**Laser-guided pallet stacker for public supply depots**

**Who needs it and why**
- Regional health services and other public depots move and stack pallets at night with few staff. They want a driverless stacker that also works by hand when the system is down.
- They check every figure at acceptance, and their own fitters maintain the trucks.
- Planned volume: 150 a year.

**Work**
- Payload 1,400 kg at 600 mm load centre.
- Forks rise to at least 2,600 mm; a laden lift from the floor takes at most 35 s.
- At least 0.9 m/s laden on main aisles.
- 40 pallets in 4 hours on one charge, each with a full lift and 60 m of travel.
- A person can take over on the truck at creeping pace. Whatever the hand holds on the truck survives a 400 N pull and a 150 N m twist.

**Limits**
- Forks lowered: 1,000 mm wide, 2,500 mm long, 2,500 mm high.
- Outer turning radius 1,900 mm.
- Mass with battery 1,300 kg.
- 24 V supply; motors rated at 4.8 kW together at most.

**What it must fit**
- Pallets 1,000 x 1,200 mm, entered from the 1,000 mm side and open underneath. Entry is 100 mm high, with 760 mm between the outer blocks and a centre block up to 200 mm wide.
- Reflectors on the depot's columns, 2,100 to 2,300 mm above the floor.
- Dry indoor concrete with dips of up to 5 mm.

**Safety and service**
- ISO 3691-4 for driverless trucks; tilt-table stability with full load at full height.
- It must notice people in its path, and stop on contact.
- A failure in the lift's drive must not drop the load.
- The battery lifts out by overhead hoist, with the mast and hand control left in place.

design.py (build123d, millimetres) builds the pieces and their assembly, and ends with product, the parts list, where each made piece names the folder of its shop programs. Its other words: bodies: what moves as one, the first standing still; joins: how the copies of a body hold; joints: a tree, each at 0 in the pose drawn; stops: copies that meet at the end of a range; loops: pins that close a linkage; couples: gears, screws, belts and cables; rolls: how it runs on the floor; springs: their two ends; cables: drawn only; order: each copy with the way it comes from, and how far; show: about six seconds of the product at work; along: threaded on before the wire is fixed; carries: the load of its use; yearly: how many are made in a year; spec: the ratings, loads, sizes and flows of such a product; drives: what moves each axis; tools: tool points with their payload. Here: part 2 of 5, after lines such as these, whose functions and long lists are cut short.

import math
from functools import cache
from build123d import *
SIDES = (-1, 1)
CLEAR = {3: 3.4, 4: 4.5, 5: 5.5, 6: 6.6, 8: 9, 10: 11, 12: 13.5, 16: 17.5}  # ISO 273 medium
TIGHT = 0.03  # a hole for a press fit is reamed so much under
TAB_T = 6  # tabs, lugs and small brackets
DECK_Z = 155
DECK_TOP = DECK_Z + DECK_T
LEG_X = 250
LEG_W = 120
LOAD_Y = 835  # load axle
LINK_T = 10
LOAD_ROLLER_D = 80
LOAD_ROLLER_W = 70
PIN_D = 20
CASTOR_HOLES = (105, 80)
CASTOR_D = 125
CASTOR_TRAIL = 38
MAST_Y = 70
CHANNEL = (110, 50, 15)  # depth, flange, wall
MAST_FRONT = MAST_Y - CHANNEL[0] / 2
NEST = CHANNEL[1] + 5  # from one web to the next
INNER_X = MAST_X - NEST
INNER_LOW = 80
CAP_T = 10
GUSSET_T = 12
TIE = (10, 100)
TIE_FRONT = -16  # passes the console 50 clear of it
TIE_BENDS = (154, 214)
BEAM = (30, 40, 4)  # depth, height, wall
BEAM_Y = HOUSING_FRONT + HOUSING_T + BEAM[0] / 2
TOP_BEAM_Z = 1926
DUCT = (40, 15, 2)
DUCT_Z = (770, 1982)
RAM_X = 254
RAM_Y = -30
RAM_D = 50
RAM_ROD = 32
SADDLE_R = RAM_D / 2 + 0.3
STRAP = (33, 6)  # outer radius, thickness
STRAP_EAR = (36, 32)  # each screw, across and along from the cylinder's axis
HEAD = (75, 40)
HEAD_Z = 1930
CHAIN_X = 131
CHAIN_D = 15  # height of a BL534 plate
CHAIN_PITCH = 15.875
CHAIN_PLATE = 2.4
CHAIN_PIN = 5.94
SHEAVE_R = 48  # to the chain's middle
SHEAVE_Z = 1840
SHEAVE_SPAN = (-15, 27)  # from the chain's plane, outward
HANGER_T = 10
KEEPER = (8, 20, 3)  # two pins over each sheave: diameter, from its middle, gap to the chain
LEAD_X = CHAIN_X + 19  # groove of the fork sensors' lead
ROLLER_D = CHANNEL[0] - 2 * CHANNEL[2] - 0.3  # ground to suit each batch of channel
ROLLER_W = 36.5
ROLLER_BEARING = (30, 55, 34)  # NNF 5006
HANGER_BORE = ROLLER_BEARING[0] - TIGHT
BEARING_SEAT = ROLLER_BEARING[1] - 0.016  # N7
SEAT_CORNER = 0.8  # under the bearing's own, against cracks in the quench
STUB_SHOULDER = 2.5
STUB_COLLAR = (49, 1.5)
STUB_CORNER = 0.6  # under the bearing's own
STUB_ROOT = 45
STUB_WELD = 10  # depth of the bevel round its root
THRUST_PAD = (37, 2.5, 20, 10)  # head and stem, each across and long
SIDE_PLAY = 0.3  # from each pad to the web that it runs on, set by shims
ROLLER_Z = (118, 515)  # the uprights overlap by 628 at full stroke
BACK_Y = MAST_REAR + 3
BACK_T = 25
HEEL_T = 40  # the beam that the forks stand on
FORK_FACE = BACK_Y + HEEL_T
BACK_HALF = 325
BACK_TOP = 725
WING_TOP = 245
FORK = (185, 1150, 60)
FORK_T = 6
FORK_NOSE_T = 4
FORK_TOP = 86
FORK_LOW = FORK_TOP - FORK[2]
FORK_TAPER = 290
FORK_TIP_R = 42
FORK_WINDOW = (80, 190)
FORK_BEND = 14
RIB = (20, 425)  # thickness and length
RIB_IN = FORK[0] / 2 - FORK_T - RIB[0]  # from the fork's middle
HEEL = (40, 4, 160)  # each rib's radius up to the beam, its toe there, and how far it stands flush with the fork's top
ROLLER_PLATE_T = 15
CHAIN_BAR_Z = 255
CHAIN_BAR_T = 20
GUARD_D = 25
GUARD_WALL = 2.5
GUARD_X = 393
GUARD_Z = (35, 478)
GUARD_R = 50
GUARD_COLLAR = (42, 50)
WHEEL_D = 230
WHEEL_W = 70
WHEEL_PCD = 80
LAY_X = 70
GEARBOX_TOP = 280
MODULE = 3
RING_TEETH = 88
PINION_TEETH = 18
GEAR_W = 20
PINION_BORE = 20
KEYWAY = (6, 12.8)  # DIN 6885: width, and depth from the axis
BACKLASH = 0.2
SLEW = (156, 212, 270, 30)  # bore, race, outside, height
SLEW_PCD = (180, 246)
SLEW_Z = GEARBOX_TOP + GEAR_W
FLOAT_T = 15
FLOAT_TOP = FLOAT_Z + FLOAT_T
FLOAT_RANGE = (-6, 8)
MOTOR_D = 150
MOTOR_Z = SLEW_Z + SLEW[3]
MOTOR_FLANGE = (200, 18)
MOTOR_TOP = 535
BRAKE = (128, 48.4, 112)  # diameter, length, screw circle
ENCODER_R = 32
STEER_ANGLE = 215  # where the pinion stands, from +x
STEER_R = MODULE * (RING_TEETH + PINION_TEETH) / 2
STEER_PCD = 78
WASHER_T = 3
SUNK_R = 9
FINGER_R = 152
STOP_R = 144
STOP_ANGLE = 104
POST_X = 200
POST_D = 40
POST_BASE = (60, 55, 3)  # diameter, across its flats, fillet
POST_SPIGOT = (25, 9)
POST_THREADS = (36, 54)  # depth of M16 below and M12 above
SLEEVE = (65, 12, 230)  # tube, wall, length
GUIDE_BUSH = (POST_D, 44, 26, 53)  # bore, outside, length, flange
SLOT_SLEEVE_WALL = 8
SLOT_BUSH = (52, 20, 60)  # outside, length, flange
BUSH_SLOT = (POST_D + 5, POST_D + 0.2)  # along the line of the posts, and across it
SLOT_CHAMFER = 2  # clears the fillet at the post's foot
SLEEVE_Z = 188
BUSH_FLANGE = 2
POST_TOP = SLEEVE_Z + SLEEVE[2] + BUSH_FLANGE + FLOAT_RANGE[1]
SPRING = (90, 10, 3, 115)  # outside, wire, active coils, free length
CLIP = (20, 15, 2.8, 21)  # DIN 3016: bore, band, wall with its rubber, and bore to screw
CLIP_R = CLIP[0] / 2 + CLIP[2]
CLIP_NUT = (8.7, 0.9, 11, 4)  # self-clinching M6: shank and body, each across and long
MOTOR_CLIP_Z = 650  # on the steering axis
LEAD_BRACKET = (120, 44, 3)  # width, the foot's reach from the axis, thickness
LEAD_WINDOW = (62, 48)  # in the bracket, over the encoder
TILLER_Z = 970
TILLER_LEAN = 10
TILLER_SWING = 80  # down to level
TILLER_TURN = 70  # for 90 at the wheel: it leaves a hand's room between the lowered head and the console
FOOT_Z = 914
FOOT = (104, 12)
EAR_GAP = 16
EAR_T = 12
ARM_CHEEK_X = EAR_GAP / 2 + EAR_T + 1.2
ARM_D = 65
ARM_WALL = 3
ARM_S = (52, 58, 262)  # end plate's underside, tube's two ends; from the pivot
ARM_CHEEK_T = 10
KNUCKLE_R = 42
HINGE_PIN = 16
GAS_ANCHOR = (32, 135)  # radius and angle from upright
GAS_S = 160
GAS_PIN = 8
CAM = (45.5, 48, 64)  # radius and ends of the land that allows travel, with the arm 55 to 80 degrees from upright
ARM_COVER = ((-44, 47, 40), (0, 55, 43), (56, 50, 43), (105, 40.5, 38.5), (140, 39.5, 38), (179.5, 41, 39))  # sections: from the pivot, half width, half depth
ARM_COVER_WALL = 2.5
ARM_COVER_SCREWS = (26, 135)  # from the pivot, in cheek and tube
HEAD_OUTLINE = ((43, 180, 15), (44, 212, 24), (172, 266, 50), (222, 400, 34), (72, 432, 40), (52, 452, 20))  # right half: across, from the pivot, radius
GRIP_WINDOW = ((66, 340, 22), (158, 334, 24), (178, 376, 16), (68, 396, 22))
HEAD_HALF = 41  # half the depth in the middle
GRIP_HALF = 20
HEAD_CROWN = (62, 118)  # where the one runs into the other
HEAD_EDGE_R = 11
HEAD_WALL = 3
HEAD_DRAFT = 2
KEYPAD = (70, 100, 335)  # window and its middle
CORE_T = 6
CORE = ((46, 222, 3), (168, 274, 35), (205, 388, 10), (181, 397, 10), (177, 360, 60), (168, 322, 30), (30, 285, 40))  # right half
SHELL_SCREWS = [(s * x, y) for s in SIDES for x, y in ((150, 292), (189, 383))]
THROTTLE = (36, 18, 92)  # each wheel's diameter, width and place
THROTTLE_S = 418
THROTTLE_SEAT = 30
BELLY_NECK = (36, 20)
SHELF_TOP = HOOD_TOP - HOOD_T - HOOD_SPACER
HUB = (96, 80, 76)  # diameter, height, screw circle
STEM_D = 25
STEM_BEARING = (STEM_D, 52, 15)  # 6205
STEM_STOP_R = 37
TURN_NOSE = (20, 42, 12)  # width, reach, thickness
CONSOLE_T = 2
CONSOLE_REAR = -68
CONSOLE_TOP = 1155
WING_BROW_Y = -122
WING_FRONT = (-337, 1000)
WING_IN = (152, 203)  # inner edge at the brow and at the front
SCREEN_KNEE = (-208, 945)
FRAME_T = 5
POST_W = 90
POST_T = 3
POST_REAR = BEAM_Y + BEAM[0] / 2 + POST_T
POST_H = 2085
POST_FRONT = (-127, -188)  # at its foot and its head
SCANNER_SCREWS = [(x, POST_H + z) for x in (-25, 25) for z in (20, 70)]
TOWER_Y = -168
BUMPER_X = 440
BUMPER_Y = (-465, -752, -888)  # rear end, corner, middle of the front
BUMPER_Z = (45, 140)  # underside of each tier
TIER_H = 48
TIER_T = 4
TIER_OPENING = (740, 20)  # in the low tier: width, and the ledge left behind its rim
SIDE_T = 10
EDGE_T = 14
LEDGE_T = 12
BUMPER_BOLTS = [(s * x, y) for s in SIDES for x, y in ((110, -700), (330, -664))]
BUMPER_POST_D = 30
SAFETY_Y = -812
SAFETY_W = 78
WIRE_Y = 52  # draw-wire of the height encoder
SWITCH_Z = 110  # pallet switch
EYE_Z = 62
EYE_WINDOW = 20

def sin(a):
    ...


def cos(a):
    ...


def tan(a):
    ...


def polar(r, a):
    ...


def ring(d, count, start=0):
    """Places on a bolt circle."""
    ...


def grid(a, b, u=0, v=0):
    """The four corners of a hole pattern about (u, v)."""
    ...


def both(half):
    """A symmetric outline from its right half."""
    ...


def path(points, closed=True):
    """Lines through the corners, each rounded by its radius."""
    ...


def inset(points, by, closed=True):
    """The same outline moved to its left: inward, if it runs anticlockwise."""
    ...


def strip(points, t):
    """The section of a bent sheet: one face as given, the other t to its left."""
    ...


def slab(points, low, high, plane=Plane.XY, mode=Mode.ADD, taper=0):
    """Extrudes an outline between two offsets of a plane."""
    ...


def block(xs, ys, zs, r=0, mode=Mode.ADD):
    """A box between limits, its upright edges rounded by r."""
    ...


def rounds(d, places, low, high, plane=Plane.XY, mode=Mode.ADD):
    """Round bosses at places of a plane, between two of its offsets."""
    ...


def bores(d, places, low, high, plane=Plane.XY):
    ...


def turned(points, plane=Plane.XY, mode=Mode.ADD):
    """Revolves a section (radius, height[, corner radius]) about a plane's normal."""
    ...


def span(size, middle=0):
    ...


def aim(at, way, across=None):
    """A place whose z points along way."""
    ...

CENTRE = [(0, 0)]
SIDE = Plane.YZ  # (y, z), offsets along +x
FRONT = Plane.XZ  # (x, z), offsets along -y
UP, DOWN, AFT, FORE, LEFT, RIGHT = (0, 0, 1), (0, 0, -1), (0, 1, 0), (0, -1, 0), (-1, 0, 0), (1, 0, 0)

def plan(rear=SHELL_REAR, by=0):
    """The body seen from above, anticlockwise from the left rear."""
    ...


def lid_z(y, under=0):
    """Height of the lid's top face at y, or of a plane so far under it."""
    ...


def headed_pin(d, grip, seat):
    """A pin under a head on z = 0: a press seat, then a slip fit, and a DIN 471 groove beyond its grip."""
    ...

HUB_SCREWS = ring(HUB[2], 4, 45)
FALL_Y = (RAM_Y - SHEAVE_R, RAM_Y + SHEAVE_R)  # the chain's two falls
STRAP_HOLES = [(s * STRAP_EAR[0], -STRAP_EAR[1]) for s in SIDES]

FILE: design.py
def make_ram_strap():
    """Screwed under the low beam, it closes a saddle's mouth."""
    (r, t), (across, along) = STRAP, STRAP_EAR
    ear = across - SADDLE_R
    with BuildPart() as strap:
        slab(both([(across + ear, -along - ear, 8), (across + ear, ear - along, 12), (r, -6, 12), (r, r, r)]), -t, 0)
        slab(both([(SADDLE_R, -RAM_D), (SADDLE_R, SADDLE_R, SADDLE_R)]), -t, 0, mode=Mode.SUBTRACT)
        bores(CLEAR[8], STRAP_HOLES, -t, 0)
    return strap.part


def make_cable_duct():
    width, depth, wall = DUCT
    with BuildPart() as duct:
        block((-depth, 0), span(width), (0, DUCT_Z[1] - DUCT_Z[0]))
        block((-depth, -wall), span(width - 2 * wall), (0, DUCT_Z[1] - DUCT_Z[0]), mode=Mode.SUBTRACT)
    return duct.part


def make_tower_bracket():
    with BuildPart() as bracket:
        slab(both([(30, -28, 26), (30, BEAM_Y - BEAM[0] / 2 - TOWER_Y)]), 0, TAB_T)
        bores(16, CENTRE, 0, TAB_T)
    return bracket.part


def make_upright_cap():  # stops the carriage
    with BuildPart() as cap:
        block((-CHANNEL[1], 0), span(CHANNEL[0] - 4), (0, CAP_T), 3)
    return cap.part


def make_mast_head():
    with BuildPart() as head:
        block(span(2 * RAM_X + RAM_ROD - 2), span(HEAD[0]), span(HEAD[1]))
        places = [(s * RAM_X, RAM_Y - MAST_FRONT + HEAD[0] / 2) for s in SIDES]
        bores(CLEAR[12], places, *span(HEAD[1]))
    return head.part


def make_foot_tie():
    """A flat bar on edge, cranked round the carriage's chain anchors."""
    t, high = TIE
    with BuildPart() as tie:
        slab(strip(both([(INNER_X, MAST_FRONT - t), (TIE_BENDS[1], MAST_FRONT - t, 1.5 * t), (TIE_BENDS[0], TIE_FRONT, 2.5 * t)])[::-1], t), 0, high)
    return tie.part


KEEPER_R = SHEAVE_R + CHAIN_D / 2 + KEEPER[2] + KEEPER[0] / 2
KEEPERS = [(s * KEEPER[1], math.sqrt(KEEPER_R**2 - KEEPER[1] ** 2)) for s in SIDES]


def make_sheave_hanger():
    with BuildPart() as hanger:
        slab(both([(30, -30, 28), (30, HEAD_Z - SHEAVE_Z)]), *span(HANGER_T), SIDE)
        bores(HANGER_BORE, CENTRE, *span(HANGER_T), SIDE)
        bores(KEEPER[0], KEEPERS, *span(HANGER_T), SIDE)
    return hanger.part


SHEAVE_GAP = 1.5  # to each hanger
HANGER_X = (SHEAVE_SPAN[0] - SHEAVE_GAP - HANGER_T / 2, SHEAVE_SPAN[1] + SHEAVE_GAP + HANGER_T / 2)
HANGER_SPAN = HANGER_X[1] - HANGER_X[0] + HANGER_T
SHEAVE_GRIP = HANGER_SPAN + 0.2
SHEAVE_SEAT = SHEAVE_SPAN[0] + ROLLER_BEARING[2]


def make_sheave():
    """A wide tread for the leaf chain, and beside it a groove for the fork sensors' lead."""
    a, b = SHEAVE_SPAN
    tread, rim, seat, lead = SHEAVE_R - CHAIN_D / 2, SHEAVE_R + 1, BEARING_SEAT / 2, LEAD_X - CHAIN_X
    with BuildPart() as sheave:
        turned([(seat + 0.6, a), (rim, a), (rim, -11), (tread, -11), (tread, 11), (rim, 11), (rim, lead - 4), (SHEAVE_R - 3.5, lead - 4), (SHEAVE_R - 3.5, lead + 4), (rim, lead + 4), (rim, b), (seat - 4, b), (seat - 4, SHEAVE_SEAT), (seat, SHEAVE_SEAT), (seat, a + 0.6)])
    return sheave.part


def make_sheave_spacer():
    with BuildPart() as spacer:
        length = SHEAVE_SPAN[1] + SHEAVE_GAP - SHEAVE_SEAT - 0.2
        turned([(15.1, 0), (19, 0), (19, length), (15.1, length)])
    return spacer.part


def make_sheave_washer():
    with BuildPart() as washer:
        rounds(38, CENTRE, 0, SHEAVE_GAP)
        bores(30.3, CENTRE, 0, SHEAVE_GAP)
    return washer.part


def make_sheave_pin():
    return headed_pin(ROLLER_BEARING[0], SHEAVE_GRIP, HANGER_T + SHEAVE_GAP + ROLLER_BEARING[2])


def make_chain_keeper():  # a slotted spring pin
    with BuildPart() as pin:
        add(dowel(KEEPER[0], HANGER_SPAN))
        bores(KEEPER[0] - 3, CENTRE, 0, HANGER_SPAN)
        block((0, KEEPER[0]), span(1), (0, HANGER_SPAN), mode=Mode.SUBTRACT)
    return pin.part


def make_guide_roller(corner=SEAT_CORNER):
    r, seat, wide = ROLLER_D / 2, BEARING_SEAT / 2, ROLLER_BEARING[2]
    with BuildPart() as roller:
        turned([(seat + 0.6, 0), (r - 1, 0), (r, 1), (r, ROLLER_W - 1.5), (r - 1.5, ROLLER_W), (seat - 4, ROLLER_W), (seat - 4, wide), (seat, wide, corner), (seat, 0.6)])
    return roller.part


STUB_END = STUB_SHOULDER + ROLLER_BEARING[2]
PAD_SHIM = (THRUST_PAD[2], 28, NEST - CHANNEL[2] - STUB_END - THRUST_PAD[1] - SIDE_PLAY)  # DIN 988


def make_roller_stub():
    """Its root slips into a plate, whose face is z = 0, and its collar is clamped square there. A structural weld fills the bevel all round and is dressed flush."""
    r, root, back = ROLLER_BEARING[0] / 2 + 0.005, STUB_ROOT / 2 - 0.025, -CHANNEL[2]
    collar, high, shoulder = STUB_COLLAR[0] / 2, STUB_COLLAR[1], THRUST_PAD[0] / 2
    with BuildPart() as stub:
        turned([(0, back), (root - STUB_WELD, back), (root, back + STUB_WELD), (root, 0), (collar, 0), (collar, high), (shoulder, high), (shoulder, STUB_SHOULDER), (r, STUB_SHOULDER, STUB_CORNER),
                (r, STUB_END - 0.5), (r - 0.5, STUB_END), (0, STUB_END)])
        bores(THRUST_PAD[2], CENTRE, STUB_END - THRUST_PAD[3], STUB_END)
    return stub.part


def make_thrust_pad():
    """Sits in a stub's end, under its head on z = 0. It shuts the bearing in, and slides on the greased web to guide the stage sideways."""
    d, t, stem, length = THRUST_PAD
    r = stem / 2 + 0.03
    with BuildPart() as pad:
        turned([(0, -length), (r - 0.5, -length), (r, 0.5 - length), (r, 0), (d / 2, 0), (d / 2, t - 0.5), (d / 2 - 2, t), (0, t)])
    return pad.part


ANCHOR = (22, 28, 110, 5.2)  # head's diameter and height, shank's length, slot for two BL534 plates
ANCHOR_SLOTS = [s * (ANCHOR[3] + 2.3) / 2 for s in SIDES]
ANCHOR_ROOT = 11
ANCHOR_PIN_Z = 20


def make_chain_anchor():  # M16
    d, high, shank, slot = ANCHOR
    with BuildPart() as anchor:
        turned([(0, -shank), (6.5, -shank), (8, 1.5 - shank), (8, 0), (d / 2, 0), (d / 2, high - 1), (d / 2 - 1, high), (0, high)])
        for x in ANCHOR_SLOTS:
            block(span(slot, x), span(d + 2), (ANCHOR_ROOT, high), mode=Mode.SUBTRACT)
        bores(6, [(0, ANCHOR_PIN_Z)], *span(d + 2), SIDE)
    return anchor.part


CHAIN_END = 3  # pitches drawn link by link


def make_chain_end():
    """The last links of a BL534 leaf chain, from the anchor's pin up along z."""
    r, pins = CHAIN_D / 2, [(0, k * CHAIN_PITCH) for k in range(CHAIN_END + 1)]
    inner, outer = [span(2 * CHAIN_PLATE, x) for x in ANCHOR_SLOTS], [span(CHAIN_PLATE, x) for x in (0, *(2 * x for x in ANCHOR_SLOTS))]
    with BuildPart() as chain:
        for k, ((_, low), (_, high)) in enumerate(zip(pins, pins[1:])):
            for plates in outer if k % 2 else inner:
                rounds(CHAIN_D, pins[k:k + 2], *plates, SIDE)
                block(plates, span(1.6 * r), (low, high))
        rounds(CHAIN_PIN, pins[1:], -10, 10, SIDE)
        bores(6, pins[:1], -10, 10, SIDE)
    return chain.part


PIN_GRIP = ANCHOR[0] + 0.3


def make_chain_pin():  # under its head on z = 0
    r, groove = CHAIN_PIN / 2, -PIN_GRIP - E_CLIP[2] - 0.05
    with BuildPart() as pin:
        turned([(0, 2), (4.5, 2), (4.5, 0), (r, 0), (r, -PIN_GRIP), (E_CLIP[0] / 2, -PIN_GRIP), (E_CLIP[0] / 2, groove), (r, groove), (r, groove - 1.5), (r - 0.5, groove - 2), (0, groove - 2)])
    return pin.part


# Carriage

ROLLER_PLATE_X = INNER_X - NEST
GUARD_COLLAR_Z = WING_TOP - GUARD_COLLAR[1] + 8


def make_heel_beam():
    """It arches over each leg, flush with the inside of the fork and its ribs, which are butt-welded to it right through."""
    wing, collar = GUARD_X - GUARD_D / 2, GUARD_X - GUARD_COLLAR[0] / 2
    (near, far), arch = span(2 * RIB_IN, LEG_X), FORK_TOP - FORK_T
    with BuildPart() as beam:
        slab(both([(near, FORK_LOW), (near, arch, 3), (far, arch, 10), (far, FORK_LOW), (wing, FORK_LOW), (wing, GUARD_COLLAR_Z - 2), (collar, GUARD_COLLAR_Z - 2), (collar, WING_TOP)]), 0, HEEL_T, FRONT)
        bores(18, [(0, SWITCH_Z)], 0, HEEL_T, FRONT)
    return beam.part


def make_carriage_plate():
    with BuildPart() as plate:
        slab(both([(BACK_HALF, WING_TOP), (BACK_HALF, BACK_TOP, 34), (BACK_HALF - 100, BACK_TOP, 34), (BACK_HALF - 130, 590, 30)]), 0, BACK_T, FRONT)
        slab(both([(150, 320, 30), (150, 500, 30)]), 0, BACK_T, FRONT, Mode.SUBTRACT)
    return plate.part


def make_roller_plate():
    with BuildPart() as plate:
        slab([(MAST_FRONT + 10, INNER_LOW, 15), (BACK_Y, INNER_LOW), (BACK_Y, ROLLER_Z[1] + 55), (MAST_FRONT + 10, ROLLER_Z[1] + 55, 30)], *span(ROLLER_PLATE_T), SIDE)
        bores(STUB_ROOT, [(MAST_Y, z) for z in ROLLER_Z], *span(ROLLER_PLATE_T), SIDE)
    return plate.part


def make_chain_bar():
    half = ROLLER_PLATE_X - ROLLER_PLATE_T
    with BuildPart() as bar:
        slab(both([(60, 34, 20), (CHAIN_X - 24, -3, 10), (CHAIN_X + 24, -3, 15), (175, 30, 10), (half, 30), (half, BACK_Y)]), 0, CHAIN_BAR_T)
        bores(CLEAR[16], [(s * CHAIN_X, FALL_Y[1]) for s in SIDES], 0, CHAIN_BAR_T)
        bores(24, [(LEAD_X + 12, 62)], 0, CHAIN_BAR_T)
        bores(6, [(0, WIRE_Y)], 0, CHAIN_BAR_T)
    return bar.part


def make_heel_gusset():
    with BuildPart() as gusset:
        slab([(BACK_Y - 25, FORK_LOW, 10), (BACK_Y, FORK_LOW), (BACK_Y, CHAIN_BAR_Z), (BACK_Y - 50, CHAIN_BAR_Z)], *span(GUSSET_T), SIDE)
    return gusset.part


TAPER_Y = FORK[1] - FORK_TAPER
NOSE_PLAN = both([(FORK[0] / 2, TAPER_Y + 1), (FORK_TIP_R + 4, FORK[1], FORK_TIP_R)])


def make_fork():
    """A channel, top face on z = 0, heel on y = 0; its top runs on over the nose."""
    width, length, depth = FORK
    with BuildPart() as fork:
        slab(strip(both([(width / 2, -depth), (width / 2, 0, FORK_BEND)]), FORK_T), -TAPER_Y, 0, FRONT)
        for s in SIDES:  # the ribs' heels stand in place of the bends here
            block((s * RIB_IN, s * width), (0, HEEL[2]), (-FORK_BEND, 0), mode=Mode.SUBTRACT)
        slab(both([(width / 2 - FORK_BEND, TAPER_Y), (width / 2 - FORK_BEND, TAPER_Y + 7), (width / 2 - 2.5, TAPER_Y + 7), (FORK_TIP_R + 3, length - 1, FORK_TIP_R - 1)]), -FORK_T, 0)
        block(span(FORK_WINDOW[0]), span(FORK_WINDOW[1], LOAD_Y - FORK_FACE), (-FORK_T, 0), 8, Mode.SUBTRACT)
    return fork.part


def make_fork_nose():
    with BuildPart() as nose:
        slab(strip(NOSE_PLAN, FORK_NOSE_T), -FORK[2] + 2, -FORK_T)
        bores(EYE_WINDOW, [(0, EYE_Z - FORK_TOP)], -FORK[1], 8 - FORK[1], FRONT)
    return nose.part


def make_fork_rib():
    """Lies inside a fork's web. At the heel it rises through the fork's top, z = 0, and sweeps up the beam in a radius that is ground smooth."""
    (r, toe, flush), low = HEEL, -FORK[2]
    with BuildPart() as rib:
        slab([(0, low), (RIB[1], low), (RIB[1], -FORK_BEND), (flush, -FORK_BEND), (flush, 0), (toe, 0, r), (toe, r + toe), (0, r + toe)], *span(RIB[0]), SIDE)
    return rib.part


def make_eye_tab():
    with BuildPart() as tab:
        slab(both([(16, -16, 8), (16, FORK_TOP - FORK_T - EYE_Z)]), 0, TAB_T)
        bores(18, CENTRE, 0, TAB_T)
    return tab.part


def make_guard():
    """From its foot on z = 0, up and then toward -x."""
    high = GUARD_Z[1] - GUARD_Z[0]
    with BuildPart() as guard:
        with BuildSketch():
            Circle(GUARD_D / 2)
            Circle(GUARD_D / 2 - GUARD_WALL, mode=Mode.SUBTRACT)
        sweep(path=FRONT * path([(0, 0), (0, high, GUARD_R), (BACK_HALF - GUARD_X, high)], False))
    return guard.part


def make_guard_collar():
    d, high = GUARD_COLLAR
    bore = GUARD_D / 2 + 0.2
    with BuildPart() as collar:
        turned([(bore, 0), (d / 2 - 5, 0), (d / 2, 5), (d / 2, high - 5), (d / 2 - 5, high), (bore, high)])
    return collar.part


# Scanner post and bumper

POST_FOOT = TOP_BEAM_Z + BEAM[1] / 2
POST_LEAN = math.degrees(math.atan2(POST_FRONT[0] - POST_FRONT[1], POST_H - POST_FOOT))
POST_BACK = POST_REAR - POST_T
POST = Pos(0, POST_FRONT[0], POST_FOOT - 3) * Rot(POST_LEAN, 0, 0)


def make_post_sleeve():
    """A channel, its front face on y = 0 and leaning forward in the truck."""
    bend = 2 * POST_T + 1
    rear, high = POST_BACK - POST_FRONT[0], POST_H - POST_FOOT + 3
    local = lambda y, z: (y * cos(POST_LEAN) + z * sin(POST_LEAN), z * cos(POST_LEAN) - y * sin(POST_LEAN))
    foot, head = (3 - bend * sin(POST_LEAN)) / cos(POST_LEAN), (high - bend * sin(POST_LEAN)) / cos(POST_LEAN)
    with BuildPart() as sleeve:
        slab(strip(both([(POST_W / 2, 200), (POST_W / 2, 0, bend)])[::-1], POST_T), -50, 250)
        slab([(-1, foot), (bend, foot), local(rear, 3), local(rear, high), (bend, head), (-1, head)], *span(POST_W + 2), SIDE, Mode.INTERSECT)
    return sleeve.part


def make_post_back():
    with BuildPart() as back:
        slab(both([(POST_W / 2, TOP_BEAM_Z - 14, 5), (POST_W / 2, POST_H + 85, 10)]), 0, POST_T, FRONT)
        bores(CLEAR[6], SCANNER_SCREWS, 0, POST_T, FRONT)
    return back.part


EDGE_R = ((BUMPER_X - SIDE_T) ** 2 + (BUMPER_Y[1] - BUMPER_Y[2]) ** 2) / (2 * (BUMPER_Y[1] - BUMPER_Y[2]))
RIM_R = EDGE_R - EDGE_T
BUMPER_CENTRE = BUMPER_Y[2] + EDGE_R
TIER_TOP = [z + TIER_H for z in BUMPER_Z]
RIM_HOLE = (10, 14, 22)  # diameter, angle and height
RIM_WAY = Rot(0, 0, RIM_HOLE[1]) * aim((0, -RIM_R, RIM_HOLE[2]), FORE)
SAFETY_BACK = SAFETY_Y + SAFETY_W / 2
SAFETY_SCREWS = [(s * 24, TIER_TOP[1] + 26) for s in SIDES]


def tier():
    """The plate between the body and a tier's rim, its top on z = 0."""
    with BuildPart() as plate:
        block(span(2 * (BUMPER_X - SIDE_T)), (-1000, BUMPER_Y[0]), (-TIER_T, 0))
        rounds(2 * (RIM_R - TIER_T), [(0, BUMPER_CENTRE)], -TIER_T, 0, mode=Mode.INTERSECT)
        slab(plan(by=-2), -TIER_T, 0, mode=Mode.SUBTRACT)
    return plate.part


def make_low_tier():
    with BuildPart() as opening:
        rounds(2 * (RIM_R - TIER_T - TIER_OPENING[1]), [(0, BUMPER_CENTRE)], -TIER_T, 0)
        block(span(TIER_OPENING[0]), (-1000, BUMPER_Y[0]), (-TIER_T, 0), mode=Mode.INTERSECT)
        fillet(opening.edges().filter_by(Axis.Z).sort_by(Axis.Y)[:2], 20)
    with BuildPart() as plate:
        add(tier())
        add(opening.part, mode=Mode.SUBTRACT)
    return plate.part


def make_top_tier():
    with BuildPart() as plate:
        add(tier())
        block(span(SAFETY_W + 2), (SAFETY_Y - SAFETY_W / 2 - 1, SAFETY_BACK), (-TIER_T, 0), 4, Mode.SUBTRACT)
        bores(CLEAR[8], BUMPER_BOLTS, -TIER_T, 0)
    return plate.part


def bow_angle(r):
    return math.degrees(math.asin((BUMPER_X - SIDE_T) / r))


def bow(section, r):
    """A section (radius, height) swept round the bumper's front, from side plate to side plate."""
    a = bow_angle(r)
    with BuildPart() as bar:
        revolve(Rot(0, 0, -90 - a) * (FRONT * Face(path(section))), Axis.Z, 2 * a)
    return bar.part


def make_tier_rim():
    with BuildPart() as rim:
        add(bow([(RIM_R - TIER_T, 0), (RIM_R, 0), (RIM_R, TIER_H), (RIM_R - TIER_T, TIER_H)], RIM_R))
        bores(RIM_HOLE[0], CENTRE, -TIER_T - 1, 1, Plane(RIM_WAY))  # the contact edge's lead
    return rim.part


def make_contact_edge():
    return bow([(RIM_R, 0), (EDGE_R, 0, 8), (EDGE_R, TIER_H, 8), (RIM_R, TIER_H)], EDGE_R)


def make_bumper_side():
    rear, front = BUMPER_Y[0], BUMPER_Y[1] - 2
    with BuildPart() as side:
        slab([(rear, BUMPER_Z[0], 4), (rear, TIER_TOP[1], 4), (front, TIER_TOP[1], 4), (front, BUMPER_Z[1], 4), (rear - 40, BUMPER_Z[1], 5), (rear - 40, TIER_TOP[0], 5), (front, TIER_TOP[0], 4), (front, BUMPER_Z[0], 4)], *span(SIDE_T), SIDE)
    return side.part


def make_bumper_post():
    with BuildPart() as post:
        rounds(BUMPER_POST_D, CENTRE, 0, TIER_TOP[1] - TIER_T - TIER_TOP[0])
    return post.part


def make_bumper_ledge():
    with BuildPart() as ledge:
        slab(plan(by=-45), -LEDGE_T, 0)
        slab(plan(), -LEDGE_T, 0, mode=Mode.SUBTRACT)
        block(span(710), (-800, -560), (-LEDGE_T, 0), mode=Mode.INTERSECT)
        bores(8, BUMPER_BOLTS, -LEDGE_T, 0)
    return ledge.part


def make_safety_bracket():
    with BuildPart() as bracket:
        slab(both([(36, TIER_TOP[1]), (36, TIER_TOP[1] + 42, 8)]), 0, TIER_T, FRONT)
        bores(CLEAR[5], SAFETY_SCREWS, 0, TIER_T, FRONT)
    return bracket.part


# Drive unit, about the steering axis, heights from the floor

AXLE_Z = WHEEL_D / 2
AXLE = Plane((0, 0, AXLE_Z), (0, 1, 0), RIGHT)
SLEW_BOLTS = ring(SLEW_PCD[0], 8, 22.5)
SLEW_SCREWS = ring(SLEW_PCD[1], 8, 0)
FINGER_BOLTS = SLEW_BOLTS[1:3]
FLANGE_TOP = MOTOR_Z + MOTOR_FLANGE[1]
BRAKE_SCREWS = ring(BRAKE[2], 3, 90)
BRAKE_TOP = MOTOR_TOP + BRAKE[1]
BRACKET_Z = BRAKE_TOP + 3  # on the encoder's flange
STEER_AT = polar(STEER_R, STEER_ANGLE)
STEER_SCREWS = [(STEER_AT[0] + u, STEER_AT[1] + v) for u, v in ring(STEER_PCD, 4, STEER_ANGLE + 45)]
STOP_SCREWS = [polar(STOP_R, 90 + s * STOP_ANGLE) for s in SIDES]
CENTRE_SWITCH = (0, STOP_R)
RING_PITCH = 360 / RING_TEETH
PINION_TURN = STEER_ANGLE + 180 + (STEER_ANGLE % RING_PITCH - RING_PITCH / 2) * RING_TEETH / PINION_TEETH

def teeth(count):
    """The face of an involute spur gear, 20 degrees, with a tooth on +x."""
    pitch = MODULE * count / 2
    base, root, tip = pitch * cos(20), pitch - 1.25 * MODULE, pitch + MODULE
    involute = lambda r: math.degrees(math.tan(a := math.acos(min(base / r, 1))) - a)
    half = lambda r: math.degrees((math.pi * MODULE / 2 - BACKLASH) / 2 / pitch) + involute(pitch) - involute(r)
    start = max(base, root)
    radii = (start, start + (tip - start) * 0.4, tip)
    edges = []
    for k in range(count):
        at = lambda r, side, turn=k * 360 / count: polar(r, turn + side * half(r))
        for side in SIDES:
            edges.append(Edge.make_three_point_arc(*(at(r, side) for r in radii)))
            if start > root:
                edges.append(Edge.make_line(at(root, side), at(start, side)))
        edges.append(Edge.make_three_point_arc(at(tip, -1), at(tip, 0), at(tip, 1)))
        edges.append(Edge.make_three_point_arc(at(root, 1), polar(root, (k + 0.5) * 360 / count), at(root, -1, (k + 1) * 360 / count)))
    return Face(Wire(edges))


def make_ring_gear():
    with BuildPart() as gear:
        extrude(teeth(RING_TEETH), GEAR_W, UP)
        bores(SLEW[0], CENTRE, 0, GEAR_W)
        bores(CLEAR[8], SLEW_BOLTS, 0, GEAR_W)
    return gear.part


def make_steering_pinion():
    with BuildPart() as gear:
        extrude(teeth(PINION_TEETH), GEAR_W, UP)
        bores(PINION_BORE, CENTRE, 0, GEAR_W)
        block((0, KEYWAY[1]), span(KEYWAY[0]), (0, GEAR_W), mode=Mode.SUBTRACT)
    return gear.part


def make_pinion_washer():
    with BuildPart() as washer:
        rounds(28, CENTRE, 0, WASHER_T)
        bores(CLEAR[8], CENTRE, 0, WASHER_T)
    return washer.part


def make_drive_plate():
    reach = POST_X + SPRING[0] / 2 + 1
    with BuildPart() as plate:
        slab([(reach, -46, 30), (reach, 46, 30), (60, 170, 40), (-60, 170, 40), (-reach, 46, 30), (-reach, -46, 30), (-176, -143, 50), (90, -143, 60)], 0, FLOAT_T)
        bores(MOTOR_FLANGE[0] + 5, CENTRE, 0, FLOAT_T)
        bores(SLEEVE[0] + 0.4, [(s * POST_X, 0) for s in SIDES], 0, FLOAT_T)
        bores(50.4, [STEER_AT], 0, FLOAT_T)
        bores(6, STEER_SCREWS, 0, FLOAT_T)
        bores(10, STOP_SCREWS, 0, FLOAT_T)
        bores(12, [CENTRE_SWITCH], 0, FLOAT_T)
        with Locations(*[(*p, FLOAT_T) for p in SLEW_SCREWS]):
            CounterSinkHole(CLEAR[8] / 2, SUNK_R, counter_sink_angle=90)
    return plate.part


def make_stop_finger():
    with BuildPart() as finger:
        slab(both([(48, 64, 4), (48, 96, 10), (12, 116, 10), (12, FINGER_R, 5)]), 0, TAB_T)
        bores(MOTOR_D + 2, CENTRE, 0, TAB_T)
        bores(CLEAR[8], FINGER_BOLTS, 0, TAB_T)
    return finger.part


def make_lead_bracket():
    """Straddles the encoder under two of the brake's screws, and holds a clip on the steering axis."""
    (width, reach, t), (window, lintel) = LEAD_BRACKET, LEAD_WINDOW
    seat = MOTOR_CLIP_Z - BRACKET_Z
    top = seat + 14
    with BuildPart() as bracket:
        slab(strip([(-reach, 0), (-CLIP_R, 0, 2 * t), (-CLIP_R, top)], t), *span(width), SIDE)
        slab(both([(width / 2, 0), (width / 2, top, 25)]), 0, reach, FRONT, Mode.INTERSECT)
        block(span(width), span(2 * reach), (0, top), 10, Mode.INTERSECT)
        slab(both([(window / 2, 0), (window / 2, lintel, 10)]), 0, CLIP_R + 3 * t, FRONT, Mode.SUBTRACT)
        bores(2 * ENCODER_R + 0.4, CENTRE, 0, t)
        bores(CLEAR[6], BRAKE_SCREWS[1:], 0, t)
        bores(CLIP_NUT[0], [(CLIP[3], seat)], CLIP_R, CLIP_R + t, FRONT)
    return bracket.part


POST_COLLAR = SLEEVE_Z - BUSH_FLANGE + FLOAT_RANGE[0] - DECK_TOP


def make_guide_post():
    """Its base stands on z = 0, and its spigot finds the reamed hole in the deck."""
    (base, flats, blend), (spigot, deep) = POST_BASE, POST_SPIGOT
    r, pilot, top = POST_D / 2 - 0.03, spigot / 2 - 0.015, POST_TOP - DECK_TOP
    with BuildPart() as post:
        turned([(0, -deep), (pilot - 1, -deep), (pilot, 1 - deep), (pilot, 0), (base / 2, 0), (base / 2, POST_COLLAR), (r, POST_COLLAR, blend), (r, top - 2), (r - 1, top), (0, top)])
        block(span(base), span(flats), (-deep, top), mode=Mode.INTERSECT)
        bores(16, CENTRE, -deep, POST_THREADS[0] - deep)
        bores(12, CENTRE, top - POST_THREADS[1], top)
    return post.part


def make_guide_sleeve():
    """Its two bushes alone keep the drive upright. Their seats are bored after it is welded in the drive plate."""
    d, wall, length = SLEEVE
    seat, deep = GUIDE_BUSH[1] / 2, GUIDE_BUSH[2]
    end = [(d / 2, 0), (seat + 1, 0), (seat, 1), (seat, deep), (d / 2 - wall, deep)]
    with BuildPart() as sleeve:
        turned([*end, *((r, length - z) for r, z in reversed(end))])
    return sleeve.part


def make_slot_sleeve():
    """On the floating side it stands clear of its post, and carries only the slot bush at its foot."""
    r, length = SLEEVE[0] / 2, SLEEVE[2] + BUSH_FLANGE
    bore, seat, deep = r - SLOT_SLEEVE_WALL, SLOT_BUSH[0] / 2, SLOT_BUSH[1]
    with BuildPart() as sleeve:
        turned([(r, 0), (seat + 1, 0), (seat, 1), (seat, deep), (bore, deep), (bore, length), (r, length)])
    return sleeve.part


def make_slot_bush(slotted=True):
    """Keeps the drive plate from turning about the other post, and lets its own stand 2.5 off or lean. Its flange lies on z = 0."""
    d, length, flange = SLOT_BUSH
    r, pilot, end = d / 2 + TIGHT, POST_D / 2 - 1, BUSH_FLANGE - length
    with BuildPart() as liner:
        turned([(pilot, BUSH_FLANGE), (flange / 2, BUSH_FLANGE), (flange / 2, 0), (r, 0), (r, end + 1), (r - 0.5, end), (pilot, end)])
        if slotted:
            with BuildSketch(Plane.XY.offset(end)):
                SlotOverall(*BUSH_SLOT)
            extrude(amount=length, mode=Mode.SUBTRACT)
            chamfer(liner.faces().sort_by(Axis.Z)[-1].inner_wires()[0].edges(), SLOT_CHAMFER)
    return liner.part


def make_drive_spring():
    with BuildPart() as spring:
        rounds(SPRING[0], CENTRE, 0, POST_TOP - FLOAT_TOP)
        bores(SPRING[0] - 2 * SPRING[1], CENTRE, 0, POST_TOP - FLOAT_TOP)
    return spring.part


def make_spring_cap():
    with BuildPart() as cap:
        rounds(SPRING[0] + 2, CENTRE, 0, CAP_T)
        bores(CLEAR[12], CENTRE, 0, CAP_T)
    return cap.part


def make_gearbox_housing():
    low = WHEEL_D + 6
    with BuildPart() as housing:
        turned([(0, low), (96, low), (100, low + 4), (100, GEARBOX_TOP), (SLEW[0] / 2 - 0.05, GEARBOX_TOP), (SLEW[0] / 2 - 0.05, SLEW_Z + 5), (SLEW[0] / 2 - 1, SLEW_Z + 6), (0, SLEW_Z + 6)])
        rounds(132, [(LAY_X, 0)], low, GEARBOX_TOP - 6)
        turned([(0, 42), (82, 42), (82, 104, 10), (40, 112), (0, 112)], AXLE)
        block((42, 106), span(76), (AXLE_Z, low), 12)
        bores(122, [(LAY_X, 0)], 241, 257)
        bores(26, [(LAY_X, 0)], 170, 263)
        bores(30, CENTRE, 241, SLEW_Z + 6)
        bores(140, CENTRE, 50, 96, AXLE)
        bores(40.1, CENTRE, 42, 106, AXLE)
        bores(8, SLEW_BOLTS, GEARBOX_TOP - 20, GEARBOX_TOP)
    return housing.part


def make_gearbox_input():
    with BuildPart() as shaft:
        turned([(0, 241.2), (12, 241.2), (12, 257), (14.95, 257), (14.95, SLEW_Z + 4), (0, SLEW_Z + 4)])
        slab(ring(16.2, 6), SLEW_Z - 20, SLEW_Z + 4, mode=Mode.SUBTRACT)  # splined socket
    return shaft.part


def make_gearbox_layshaft():
    with BuildPart() as shaft:  # helical wheel above, bevel pinion below
        turned([(0, 156), (9.5, 156), (12.9, 176), (12.9, 241.2), (57.8, 241.2), (57.8, 256.8), (12.9, 256.8), (12.9, 262.8), (0, 262.8)])
    return shaft.part


def make_gearbox_output():
    with BuildPart() as shaft:  # wheel flange and crown wheel
        turned([(0, -4), (24, -4), (24.95, -3), (24.95, 10), (54, 10), (54, 30), (20, 30), (20, 50.2), (61, 50.2), (61, 56.5), (41, 60), (20, 60), (20, 105.8), (0, 105.8)], AXLE)
        bores(10, ring(WHEEL_PCD, 5), 10, 30, AXLE)
    return shaft.part


def make_wheel_centre():
    with BuildPart() as centre:
        w = WHEEL_W / 2
        turned([(25, -4), (76, -4, 6), (82, -w), (92, -w), (92, w), (82, w), (76, 10, 6), (25, 10)], AXLE)
        bores(CLEAR[10], ring(WHEEL_PCD, 5), -4, 10, AXLE)
    return centre.part


def make_wheel_tyre():
    with BuildPart() as tyre:
        w = WHEEL_W / 2
        turned([(92, -w), (AXLE_Z, -w, 6), (AXLE_Z, w, 6), (92, w)], AXLE)
    return tyre.part


def make_slewing_inner():
    bore, race, _, high = SLEW
    with BuildPart() as inner:
        turned([(bore / 2, 0), (race / 2 - 0.05, 0), (race / 2 - 0.05, 11), (race / 2 + 4.9, 16), (race / 2 - 0.05, 21), (race / 2 - 0.05, high), (bore / 2, high)])
        bores(CLEAR[8], SLEW_BOLTS, 0, high)
    return inner.part


def make_slewing_outer():
    _, race, outside, high = SLEW
    with BuildPart() as outer:
        turned([(race / 2, 2), (outside / 2, 2), (outside / 2, high + 2), (race / 2, high + 2), (race / 2, 21), (race / 2 + 5, 16), (race / 2, 11)])
        bores(8, SLEW_SCREWS, high - 18, high + 2)
    return outer.part


def make_traction_stator():
    r, flange = MOTOR_D / 2, MOTOR_FLANGE[0] / 2
    fins = [p for z in range(372, 510, 14) for p in ((r, z), (r - 6, z), (r - 6, z + 7), (r, z + 7))]
    with BuildPart() as stator:
        turned([(12.55, MOTOR_Z - 8), (SLEW[0] / 2 - 1, MOTOR_Z - 8), (SLEW[0] / 2 - 0.05, MOTOR_Z - 7), (SLEW[0] / 2 - 0.05, MOTOR_Z), (flange, MOTOR_Z), (flange, FLANGE_TOP), (r, FLANGE_TOP), *fins, (r, MOTOR_TOP - 3), (r - 3, MOTOR_TOP), (12.55, MOTOR_TOP), (12.55, 518), (41, 518), (41, 350), (12.55, 350)])
        block(span(52), (r - 10, r + 32), (440, 515), 5)  # terminal box
        bores(CLEAR[8], SLEW_BOLTS, MOTOR_Z, FLANGE_TOP)
        bores(6, BRAKE_SCREWS, MOTOR_TOP - 16, MOTOR_TOP)
    return stator.part


def make_traction_rotor():
    with BuildPart() as rotor:
        turned([(0, SLEW_Z + 4), (12.5, SLEW_Z + 4), (12.5, 350.2), (40.6, 350.2), (40.6, 517.8), (12.5, 517.8), (12.5, MOTOR_TOP), (10, MOTOR_TOP), (10, BRAKE_TOP - 2), (6, BRAKE_TOP - 2), (6, BRAKE_TOP + 21), (5.5, BRAKE_TOP + 21.5), (0, BRAKE_TOP + 21.5)])
        slab(ring(16.1, 6), SLEW_Z - 18, SLEW_Z + 4)
        block(span(6), (0, 12.5), (MOTOR_TOP + 1, MOTOR_TOP + 19))  # key for the brake's hub
    return rotor.part


def make_brake_body():
    d, length, _ = BRAKE
    with BuildPart() as body:  # coil body and armature, on three sleeves
        turned([(17.5, 9), (d / 2 - 0.5, 9), (d / 2 - 0.5, 16), (d / 2, 16), (d / 2, length - 1.3), (d / 2 - 1.3, length), (17.5, length)])
        rounds(10, BRAKE_SCREWS, 0, 10)
        bores(6.4, BRAKE_SCREWS, 0, length)
    return body.part


def make_brake_disc():
    with BuildPart() as disc:
        turned([(10, 0), (50, 0), (50, 9), (17, 9), (17, 20), (10, 20)])
        block(span(6), (0, 12.8), (0, 20), mode=Mode.SUBTRACT)
    return disc.part


def make_encoder_case():
    with BuildPart() as case:
        turned([(12.1, 0), (BRAKE[0] / 2 - 1, 0), (BRAKE[0] / 2 - 1, 3), (ENCODER_R, 3), (ENCODER_R, 26, 3), (0, 26), (0, 23), (14, 23), (14, 3), (12.1, 3)])
        bores(CLEAR[6], BRAKE_SCREWS, 0, 3)
    return case.part


def make_encoder_hub():
    with BuildPart() as hub:
        turned([(6, 0.5), (12, 0.5), (12, 3.1), (13.9, 3.1), (13.9, 20), (6, 20)])
    return hub.part


def make_steering_motor():
    """Its flange stands on z = 0."""
    with BuildPart() as motor:
        turned([(12.55, -12), (24, -12), (25, -11), (25, 0), (45, 0), (45, 8), (31, 8), (31, 96), (0, 96), (0, 32), (15, 32), (15, 10), (12.55, 10)])
        with Locations(Rot(0, 0, STEER_ANGLE + 45)):
            with Locations((0, 0, 96 + 60)):
                Box(60, 60, 120)
        turned([(0, 216), (28, 216), (28, 246, 4), (0, 246)])  # absolute encoder
        bores(CLEAR[6], ring(STEER_PCD, 4, STEER_ANGLE + 45), 0, 8)
    return motor.part


def make_steering_shaft():
    end = GEARBOX_TOP - FLOAT_TOP + 0.5
    with BuildPart() as shaft:
        turned([(0, end), (9.5, end), (9.99, end + 0.5), (9.99, SLEW_Z - FLOAT_TOP), (12.5, SLEW_Z - FLOAT_TOP), (12.5, 10.1), (14.9, 10.1), (14.9, 31.9), (0, 31.9)])
        block((0, 12.4), span(5.95), (end + 1, end + 18))  # its key
        bores(8, CENTRE, end, end + 20)
    return shaft.part


# Wheels that are bought


def make_load_roller():
    w = LOAD_ROLLER_W / 2
    with BuildPart() as roller:
        turned([(23.5, -w), (LOAD_ROLLER_D / 2, -w, 3), (LOAD_ROLLER_D / 2, w, 3), (23.5, w), (23.5, w - 14), (20, w - 14), (20, 14 - w), (23.5, 14 - w)])
    return roller.part


def make_roller_bearings():
    w, hub = LOAD_ROLLER_W / 2, LEG_W / 2 - 1 - LINK_T
    half = [(14, hub), (14, w - 0.5), (23.45, w - 0.5), (23.45, w - 13.95), (14, w - 13.95)]
    with BuildPart() as bearings:  # two 6204 with their spacers
        turned([(PIN_D / 2, hub), *half, *((r, -z) for r, z in reversed(half)), (PIN_D / 2, -hub)])
    return bearings.part


CASTOR_AXLE = (-CASTOR_TRAIL, CASTOR_D / 2 - DECK_Z)


def make_castor_plate():
    with BuildPart() as plate:
        block(span(140), span(110), (-3, 0), 10)
        turned([(0, -3), (23, -3), (29.5, -8), (6, -8), (6, -17.2), (9, -17.2), (6, -20.2), (0, -20.2)])
        bores(CLEAR[8], grid(*CASTOR_HOLES), -3, 0)
    return plate.part


def make_castor_fork():
    x, z = CASTOR_AXLE
    with BuildPart() as fork:
        slab(strip(both([(25, z - 20), (25, -14, 7.5)]), 3), -80, 80, SIDE)
        slab([(-32, -13), (x - 16, z - 13, 12), (x + 8, z - 13, 12), (32, -25), (32, -13)], -30, 30, FRONT, Mode.INTERSECT)
        turned([(0, -14), (32, -14), (29.5, -8.1), (0, -8.1)])
        bores(12.2, CENTRE, -18, 0)
        rounds(10, [CASTOR_AXLE], -33, 33, FRONT)
        for s in SIDES:
            slab([(x + u, z + v) for u, v in ring(18.5, 6)], *sorted((s * 25, s * 31.5)), FRONT)
    return fork.part


def make_castor_wheel():
    half = [(11, 21.8), (11, 8), (41, 8), (41, 17.5), (47, 18.5), (CASTOR_D / 2, 18.5, 6)]
    with BuildPart() as wheel:
        turned([(5.1, 21.8), *half, *((p[0], -p[1], *p[2:]) for p in reversed(half)), (5.1, -21.8)], Plane((CASTOR_AXLE[0], 0, CASTOR_AXLE[1]), RIGHT, AFT))
    return wheel.part


# Tiller. The arm's pieces have their origin on its pivot, z along the arm and -y toward the operator.

FOOT_TOP = FOOT_Z + FOOT[1]
HUB_TOP = SHELF_TOP + HUB[1]
STOP_TURN = TILLER_TURN + math.degrees(math.asin((TURN_NOSE[0] + 16) / 2 / STEM_STOP_R))  # the heads of two M10 screws stop the collar's nose
TURN_STOPS = [polar(STEM_STOP_R, -90 + s * STOP_TURN) for s in SIDES]
GAS_LOW = (-GAS_ANCHOR[0] * sin(GAS_ANCHOR[1]), GAS_ANCHOR[0] * cos(GAS_ANCHOR[1]))
CAM_SWITCH = (15, 11)
SET_SCREW_Z = -26.5


def leaning(angle, y, s):
    """A point of the arm, seen from the side, when the arm leans forward by angle."""
    return y * cos(angle) - s * sin(angle), y * sin(angle) + s * cos(angle)


def make_tiller_hub():
    d, high, _ = HUB
    seat = (STEM_BEARING[1] - TIGHT / 2) / 2
    with BuildPart() as hub:
        turned([(26.5, 0), (d / 2 - 1, 0), (d / 2, 1), (d / 2, high - 1), (d / 2 - 1, high), (26.5, high), (seat, high - 0.5), (seat, high - STEM_BEARING[2]), (22, high - STEM_BEARING[2]), (22, STEM_BEARING[2]), (seat, STEM_BEARING[2]), (seat, 0.5)])
        bores(8, HUB_SCREWS, 0, 14)
        bores(10, TURN_STOPS, high - 16, high)
    return hub.part


def make_turn_collar():
    width, reach, t = TURN_NOSE
    with BuildPart() as collar:
        rounds(48, CENTRE, 0, t)
        block(span(width), (-reach, 0), (0, t), 4)
        bores(32.3, CENTRE, 0, t)
    return collar.part


def make_tiller_stem():
    """Its shoulder stands on the upper bearing, z = 0."""
    r, groove, top, low = STEM_D / 2 + 0.005, CIRCLIPS[STEM_D][1] / 2, FOOT_Z - HUB_TOP, -HUB[1]
    with BuildPart() as stem:
        turned([(6, top + 5), (12.9, top + 5), (12.9, top), (16, top), (16, 0), (r, 0), (r, low), (groove, low), (groove, low - 1.3), (r, low - 1.3), (r, low - 4), (9.98, low - 6), (9.98, low - 41), (9.5, low - 41.5), (6, low - 41.5)])
    return stem.part


def make_tiller_foot():
    with BuildPart() as foot:
        rounds(FOOT[0], CENTRE, 0, FOOT[1])
        bores(26, CENTRE, 0, FOOT[1])
    return foot.part


def make_tiller_ear():
    """Its horns stop the arm upright and lowered; its cam works the travel switch."""
    base, s, down = FOOT_TOP - TILLER_Z, ARM_S[0], TILLER_LEAN + TILLER_SWING
    with BuildPart() as ear:
        rounds(2 * CAM[0], CENTRE, *span(EAR_T), SIDE)
        slab([(0, 0), *(leaning(a, 0, 2 * CAM[0]) for a in CAM[1:])], *span(EAR_T), SIDE, Mode.INTERSECT)
        rounds(2 * KNUCKLE_R, CENTRE, *span(EAR_T), SIDE)
        slab([(-38, base), (38, base), (41, 0), (*leaning(TILLER_LEAN, 32, s), 2), leaning(TILLER_LEAN, 21, s), leaning(TILLER_LEAN, 19, 30), leaning(down, -19, 30), leaning(down, -21, s), (*leaning(down, -32, s), 2)], *span(EAR_T), SIDE)
        bores(HINGE_PIN + 2, CENTRE, *span(EAR_T), SIDE)
        bores(GAS_PIN - TIGHT, [GAS_LOW], *span(EAR_T), SIDE)
    return ear.part


def make_arm_cheek():
    with BuildPart() as cheek:
        rounds(2 * KNUCKLE_R, CENTRE, *span(ARM_CHEEK_T), SIDE)
        slab(both([(38, 17), (25, ARM_S[0])]), *span(ARM_CHEEK_T), SIDE)
        bores(HINGE_PIN - TIGHT, CENTRE, *span(ARM_CHEEK_T), SIDE)
        bores(4, [(0, ARM_COVER_SCREWS[0])], *span(ARM_CHEEK_T), SIDE)
    return cheek.part


def make_arm_plate():
    with BuildPart() as plate:
        block(span(ARM_D + 3), span(ARM_D + 3), ARM_S[:2], 14)
        block(span(17), (-26, 22), ARM_S[:2], 6, Mode.SUBTRACT)  # gas spring and lead
        bores(8, [CAM_SWITCH], *ARM_S[:2])
    return plate.part


def make_arm_tube():
    with BuildPart() as tube:
        rounds(ARM_D, CENTRE, *ARM_S[1:])
        bores(ARM_D - 2 * ARM_WALL, CENTRE, *ARM_S[1:])
        bores(GAS_PIN - TIGHT, [(0, GAS_S)], *span(ARM_D), SIDE)
        bores(4, [(0, ARM_COVER_SCREWS[1])], *span(ARM_D), SIDE)
    return tube.part


def make_head_core():
    """It straddles the tube's end and runs out into both grips, so the shells only cover it."""
    notch = ARM_D / 2 + 0.15
    with BuildPart() as core:
        slab(both([(notch, ARM_S[2]), (notch, CORE[0][1]), *CORE]), *span(CORE_T), FRONT)
        bores(CLEAR[4], SHELL_SCREWS, *span(CORE_T), FRONT)
    return core.part


# The head's shells lie with their parting face on z = 0 and y along the arm.
KEYPAD_SCREWS = grid(KEYPAD[0] - 20, KEYPAD[1] + 12, 0, KEYPAD[2])
THROTTLE_SCREWS = [(s * 38, THROTTLE_S - 9) for s in SIDES]
HEAD_TOP = HEAD_OUTLINE[-1][1]


@cache
def head_form(wall):
    """Half the head as a solid, so far inside its outer face."""
    by = wall / cos(HEAD_DRAFT)
    crown = inset([(250, GRIP_HALF), (HEAD_CROWN[1], GRIP_HALF, 90), (HEAD_CROWN[0], HEAD_HALF, 90), (-HEAD_CROWN[0], HEAD_HALF, 90), (-HEAD_CROWN[1], GRIP_HALF, 90), (-250, GRIP_HALF)], wall, False)
    with BuildPart() as form:
        slab(inset(both(HEAD_OUTLINE), by), 0, HEAD_HALF + 1, taper=HEAD_DRAFT)
        for window in (GRIP_WINDOW, [(-x, s, r) for x, s, r in reversed(GRIP_WINDOW)]):
            slab(inset(window, -by), 0, HEAD_HALF + 1, mode=Mode.SUBTRACT, taper=-HEAD_DRAFT)
        slab([*crown, (-250, -1), (250, -1)], -500, 0, FRONT, Mode.INTERSECT)
        tops = [f for f in form.faces() if f.normal_at().Z > 0.5]
        fillet([e for f in tops for e in f.edges() if sum(e in g.edges() for g in tops) == 1], HEAD_EDGE_R - wall)
    return form.part


def bosses(d, places, low, high):
    """Drafted bosses that hang from a shell's crown."""
    for p in places:
        turned([(0, low), (d / 2, low), (d / 2 + (high - low) * tan(1), high), (0, high)], Plane((*p, 0)))


def cored(d, places, low, high):
    """Holes that widen toward the core."""
    for p in places:
        turned([(0, low), (d / 2 + (high - low) * tan(0.6), low), (d / 2, high), (0, high)], Plane((*p, 0)), Mode.SUBTRACT)


def head_shell():
    """What both shells share: notches for tube, throttle wheels and belly switch, and the bosses that clamp the core."""
    with BuildPart() as shell:
        add(head_form(0))
        add(head_form(HEAD_WALL), mode=Mode.SUBTRACT)
        bosses(8, SHELL_SCREWS, CORE_T / 2, GRIP_HALF - 2)
        bores(ARM_D + 0.4, CENTRE, -HEAD_OUTLINE[0][1] - 15, 0, FRONT)
        for s in SIDES:
            notch = both([(THROTTLE[1] / 2 + 1.5, -1), (THROTTLE[1] / 2 + 0.7, THROTTLE[0] / 2 + 0.5, 1)])
            slab([(s * THROTTLE[2] + x, *rest) for x, *rest in notch], -HEAD_TOP, 6 - THROTTLE_S, FRONT, Mode.SUBTRACT)
        slab(both([(BELLY_NECK[0] / 2 + 0.7, -1), (BELLY_NECK[0] / 2 + 0.2, BELLY_NECK[1] / 2 + 0.2, 2)]), -HEAD_TOP - 1, 10 - HEAD_TOP, FRONT, Mode.SUBTRACT)
    return shell.part


def make_front_shell():
    with BuildPart() as shell:
        add(head_shell())
        cored(3.1, SHELL_SCREWS, CORE_T / 2, GRIP_HALF - HEAD_WALL)
    return shell.part


def make_back_shell():
    width, high, middle = KEYPAD
    with BuildPart() as shell:
        add(head_shell())
        bosses(6, KEYPAD_SCREWS, HEAD_HALF - 8, HEAD_HALF - 2)
        bosses(5.8, THROTTLE_SCREWS, THROTTLE_SEAT, HEAD_HALF - 2)
        block(span(width), span(high, middle), (HEAD_HALF - HEAD_WALL - 1, HEAD_HALF), 6, Mode.SUBTRACT)
        cored(2.4, KEYPAD_SCREWS, HEAD_HALF - 8, HEAD_HALF)
        cored(2.4, THROTTLE_SCREWS, THROTTLE_SEAT, HEAD_HALF - HEAD_WALL)
        cored(4.2, SHELL_SCREWS, CORE_T / 2, GRIP_HALF)
    return shell.part


# So do the two like halves of the arm's cover, which blend the head into the arm and swell over the knuckle.
ARM_COVER_SEATS = list(zip((ARM_CHEEK_X + ARM_CHEEK_T, ARM_D / 2), ARM_COVER_SCREWS))


@cache
def arm_form(wall):
    """Half the arm's cover as a solid with its screw wells, so far inside its outer face."""
    r, top = KNUCKLE_R + 3 + wall, ARM_COVER[-1][0] - wall
    with BuildPart() as form:
        for s, across, deep in ARM_COVER:
            with BuildSketch(FRONT.offset(-s)):
                Ellipse(across - wall, deep - wall, rotation=-90)
        loft()
        slab(both([(r, -KNUCKLE_R - wall, r - 1), (r, top)]), 0, ARM_D, mode=Mode.INTERSECT, taper=1)
        for seat, s in ARM_COVER_SEATS:
            well, low = 4.2 + wall, seat + ARM_COVER_WALL - wall
            turned([(0, low), (well, low), (well + (ARM_D - low) * tan(1), ARM_D), (0, ARM_D)], Plane((0, s, 0)), Mode.SUBTRACT)
    return form.part


def make_arm_cover():
    cheek = ARM_COVER_SEATS[0][0]
    with BuildPart() as cover:
        add(arm_form(0))
        add(arm_form(ARM_COVER_WALL), mode=Mode.SUBTRACT)
        slab([(-ARM_D, 0), (ARM_S[0] + 1, 0), (ARM_S[0], cheek, 8), (-ARM_D, cheek)], -ARM_D, ARM_D, SIDE, Mode.SUBTRACT)  # left open where the ears swing through
        bores(ARM_D + 0.4, CENTRE, -ARM_COVER[-1][0], -GAS_S, FRONT)
        for seat, s in ARM_COVER_SEATS:
            cored(CLEAR[4], [(0, s)], seat, seat + ARM_COVER_WALL)
    return cover.part


def make_throttle():
    """Two thumb wheels on one shaft, which runs through a sprung sensor case; drawn as one."""
    d, wide, x = THROTTLE
    with BuildPart() as throttle:
        block(span(56), span(20), (-10, THROTTLE_SEAT), 3)
        block(span(90), (-15, 0), (THROTTLE_SEAT - 3, THROTTLE_SEAT), 4)
        rounds(8, CENTRE, -x, x, SIDE)
        for s in SIDES:
            turned([(0, -wide / 2), (d / 2, -wide / 2, 3), (d / 2, wide / 2, 3), (0, wide / 2)], SIDE.offset(s * x))
        bores(3.2, [(u, s - THROTTLE_S) for u, s in THROTTLE_SCREWS], THROTTLE_SEAT - 3, THROTTLE_SEAT)
    return throttle.part


def make_belly_switch():
    """Its neck is trapped between the shells."""
    with BuildPart() as switch:
        block(span(92), span(50, -8), (0.1, 20), 14)
        fillet(switch.faces().sort_by(Axis.Z)[-1].edges(), 10)
        block(span(BELLY_NECK[0]), span(BELLY_NECK[1]), (-14, 1), 2.5)
        block(span(BELLY_NECK[0] + 8), span(BELLY_NECK[1] + 8), (-7, -HEAD_WALL - 0.8), 3)
    return switch.part


def make_keypad():
    width, high, _ = KEYPAD
    with BuildPart() as pad:
        block(span(width + 12), span(high + 24), (0, 3), 8)
        block(span(width - 1), span(high - 1), (-16, 0), 6)
        for x, y in [*grid(36, 32, 0, 16), (0, -32)]:
            block(span(26, x), span(22, y), (3, 6), 5)
        bores(3.2, [(x, s - KEYPAD[2]) for x, s in KEYPAD_SCREWS], 0, 3)
    return pad.part


def make_tiller_sensor():  # hangs under z = 0
    with BuildPart() as sensor:
        turned([(14.1, 0), (28, 0), (28, -22, 2), (14.1, -22), (14.1, -18), (16, -18), (16, -4), (14.1, -4)])
        block(span(86), span(16), (-4, 0), 7)
        bores(28.2, CENTRE, -4, 0)
        bores(CLEAR[4], [(s * 36, 0) for s in SIDES], -4, 0)
    return sensor.part


def make_tiller_sensor_hub():
    with BuildPart() as hub:
        turned([(10, -1), (14, -1), (14, -4.1), (15.9, -4.1), (15.9, -17.9), (14, -17.9), (14, -22.5), (15, -22.5), (15, -30.5), (10, -30.5)])
        bores(4, [(0, SET_SCREW_Z)], 9, 15, FRONT)
    return hub.part


def gas_eye():
    with BuildPart() as eye:
        rounds(14, CENTRE, *span(EAR_GAP - 1), SIDE)
        block(span(6), span(9), (0, 16))
        bores(GAS_PIN + 0.1, CENTRE, *span(EAR_GAP), SIDE)
    return eye.part


def make_gas_spring_rod():  # from its eye toward +z
    with BuildPart() as rod:
        add(gas_eye())
        rounds(6, CENTRE, 16, 110)
    return rod.part


def make_gas_spring_tube():  # from its eye toward +z
    with BuildPart() as tube:
        add(gas_eye())
        turned([(0, 16), (7.5, 16, 3), (7.5, 96, 1.5), (3.05, 96), (3.05, 22), (0, 22)])
    return tube.part


# Console

WING = [(WING_FRONT[0], lid_z(WING_FRONT[0])), (*WING_FRONT, 4), (WING_BROW_Y, CONSOLE_TOP, 4), (CONSOLE_REAR, CONSOLE_TOP)][::-1]
CENTRE_FOOT = (-318, lid_z(-318, -FRAME_T - CONSOLE_T - 0.3))
CENTRE_PANEL = [*WING[:2], (*SCREEN_KNEE, 4), CENTRE_FOOT]
SPLAY_Y = (WING_BROW_Y - 4, WING_FRONT[0] + 4)
SPLAY = math.degrees(math.atan2(WING_IN[1] - WING_IN[0], SPLAY_Y[0] - SPLAY_Y[1]))


def slope(foot):
    """The face that runs down from the console's brow to foot: its -y runs down, its z points out."""
    return aim((0, WING_BROW_Y, CONSOLE_TOP), (0, foot[1] - CONSOLE_TOP, WING_BROW_Y - foot[0]))


WING_FACE, SCREEN_FACE = slope(WING_FRONT), slope(SCREEN_KNEE)
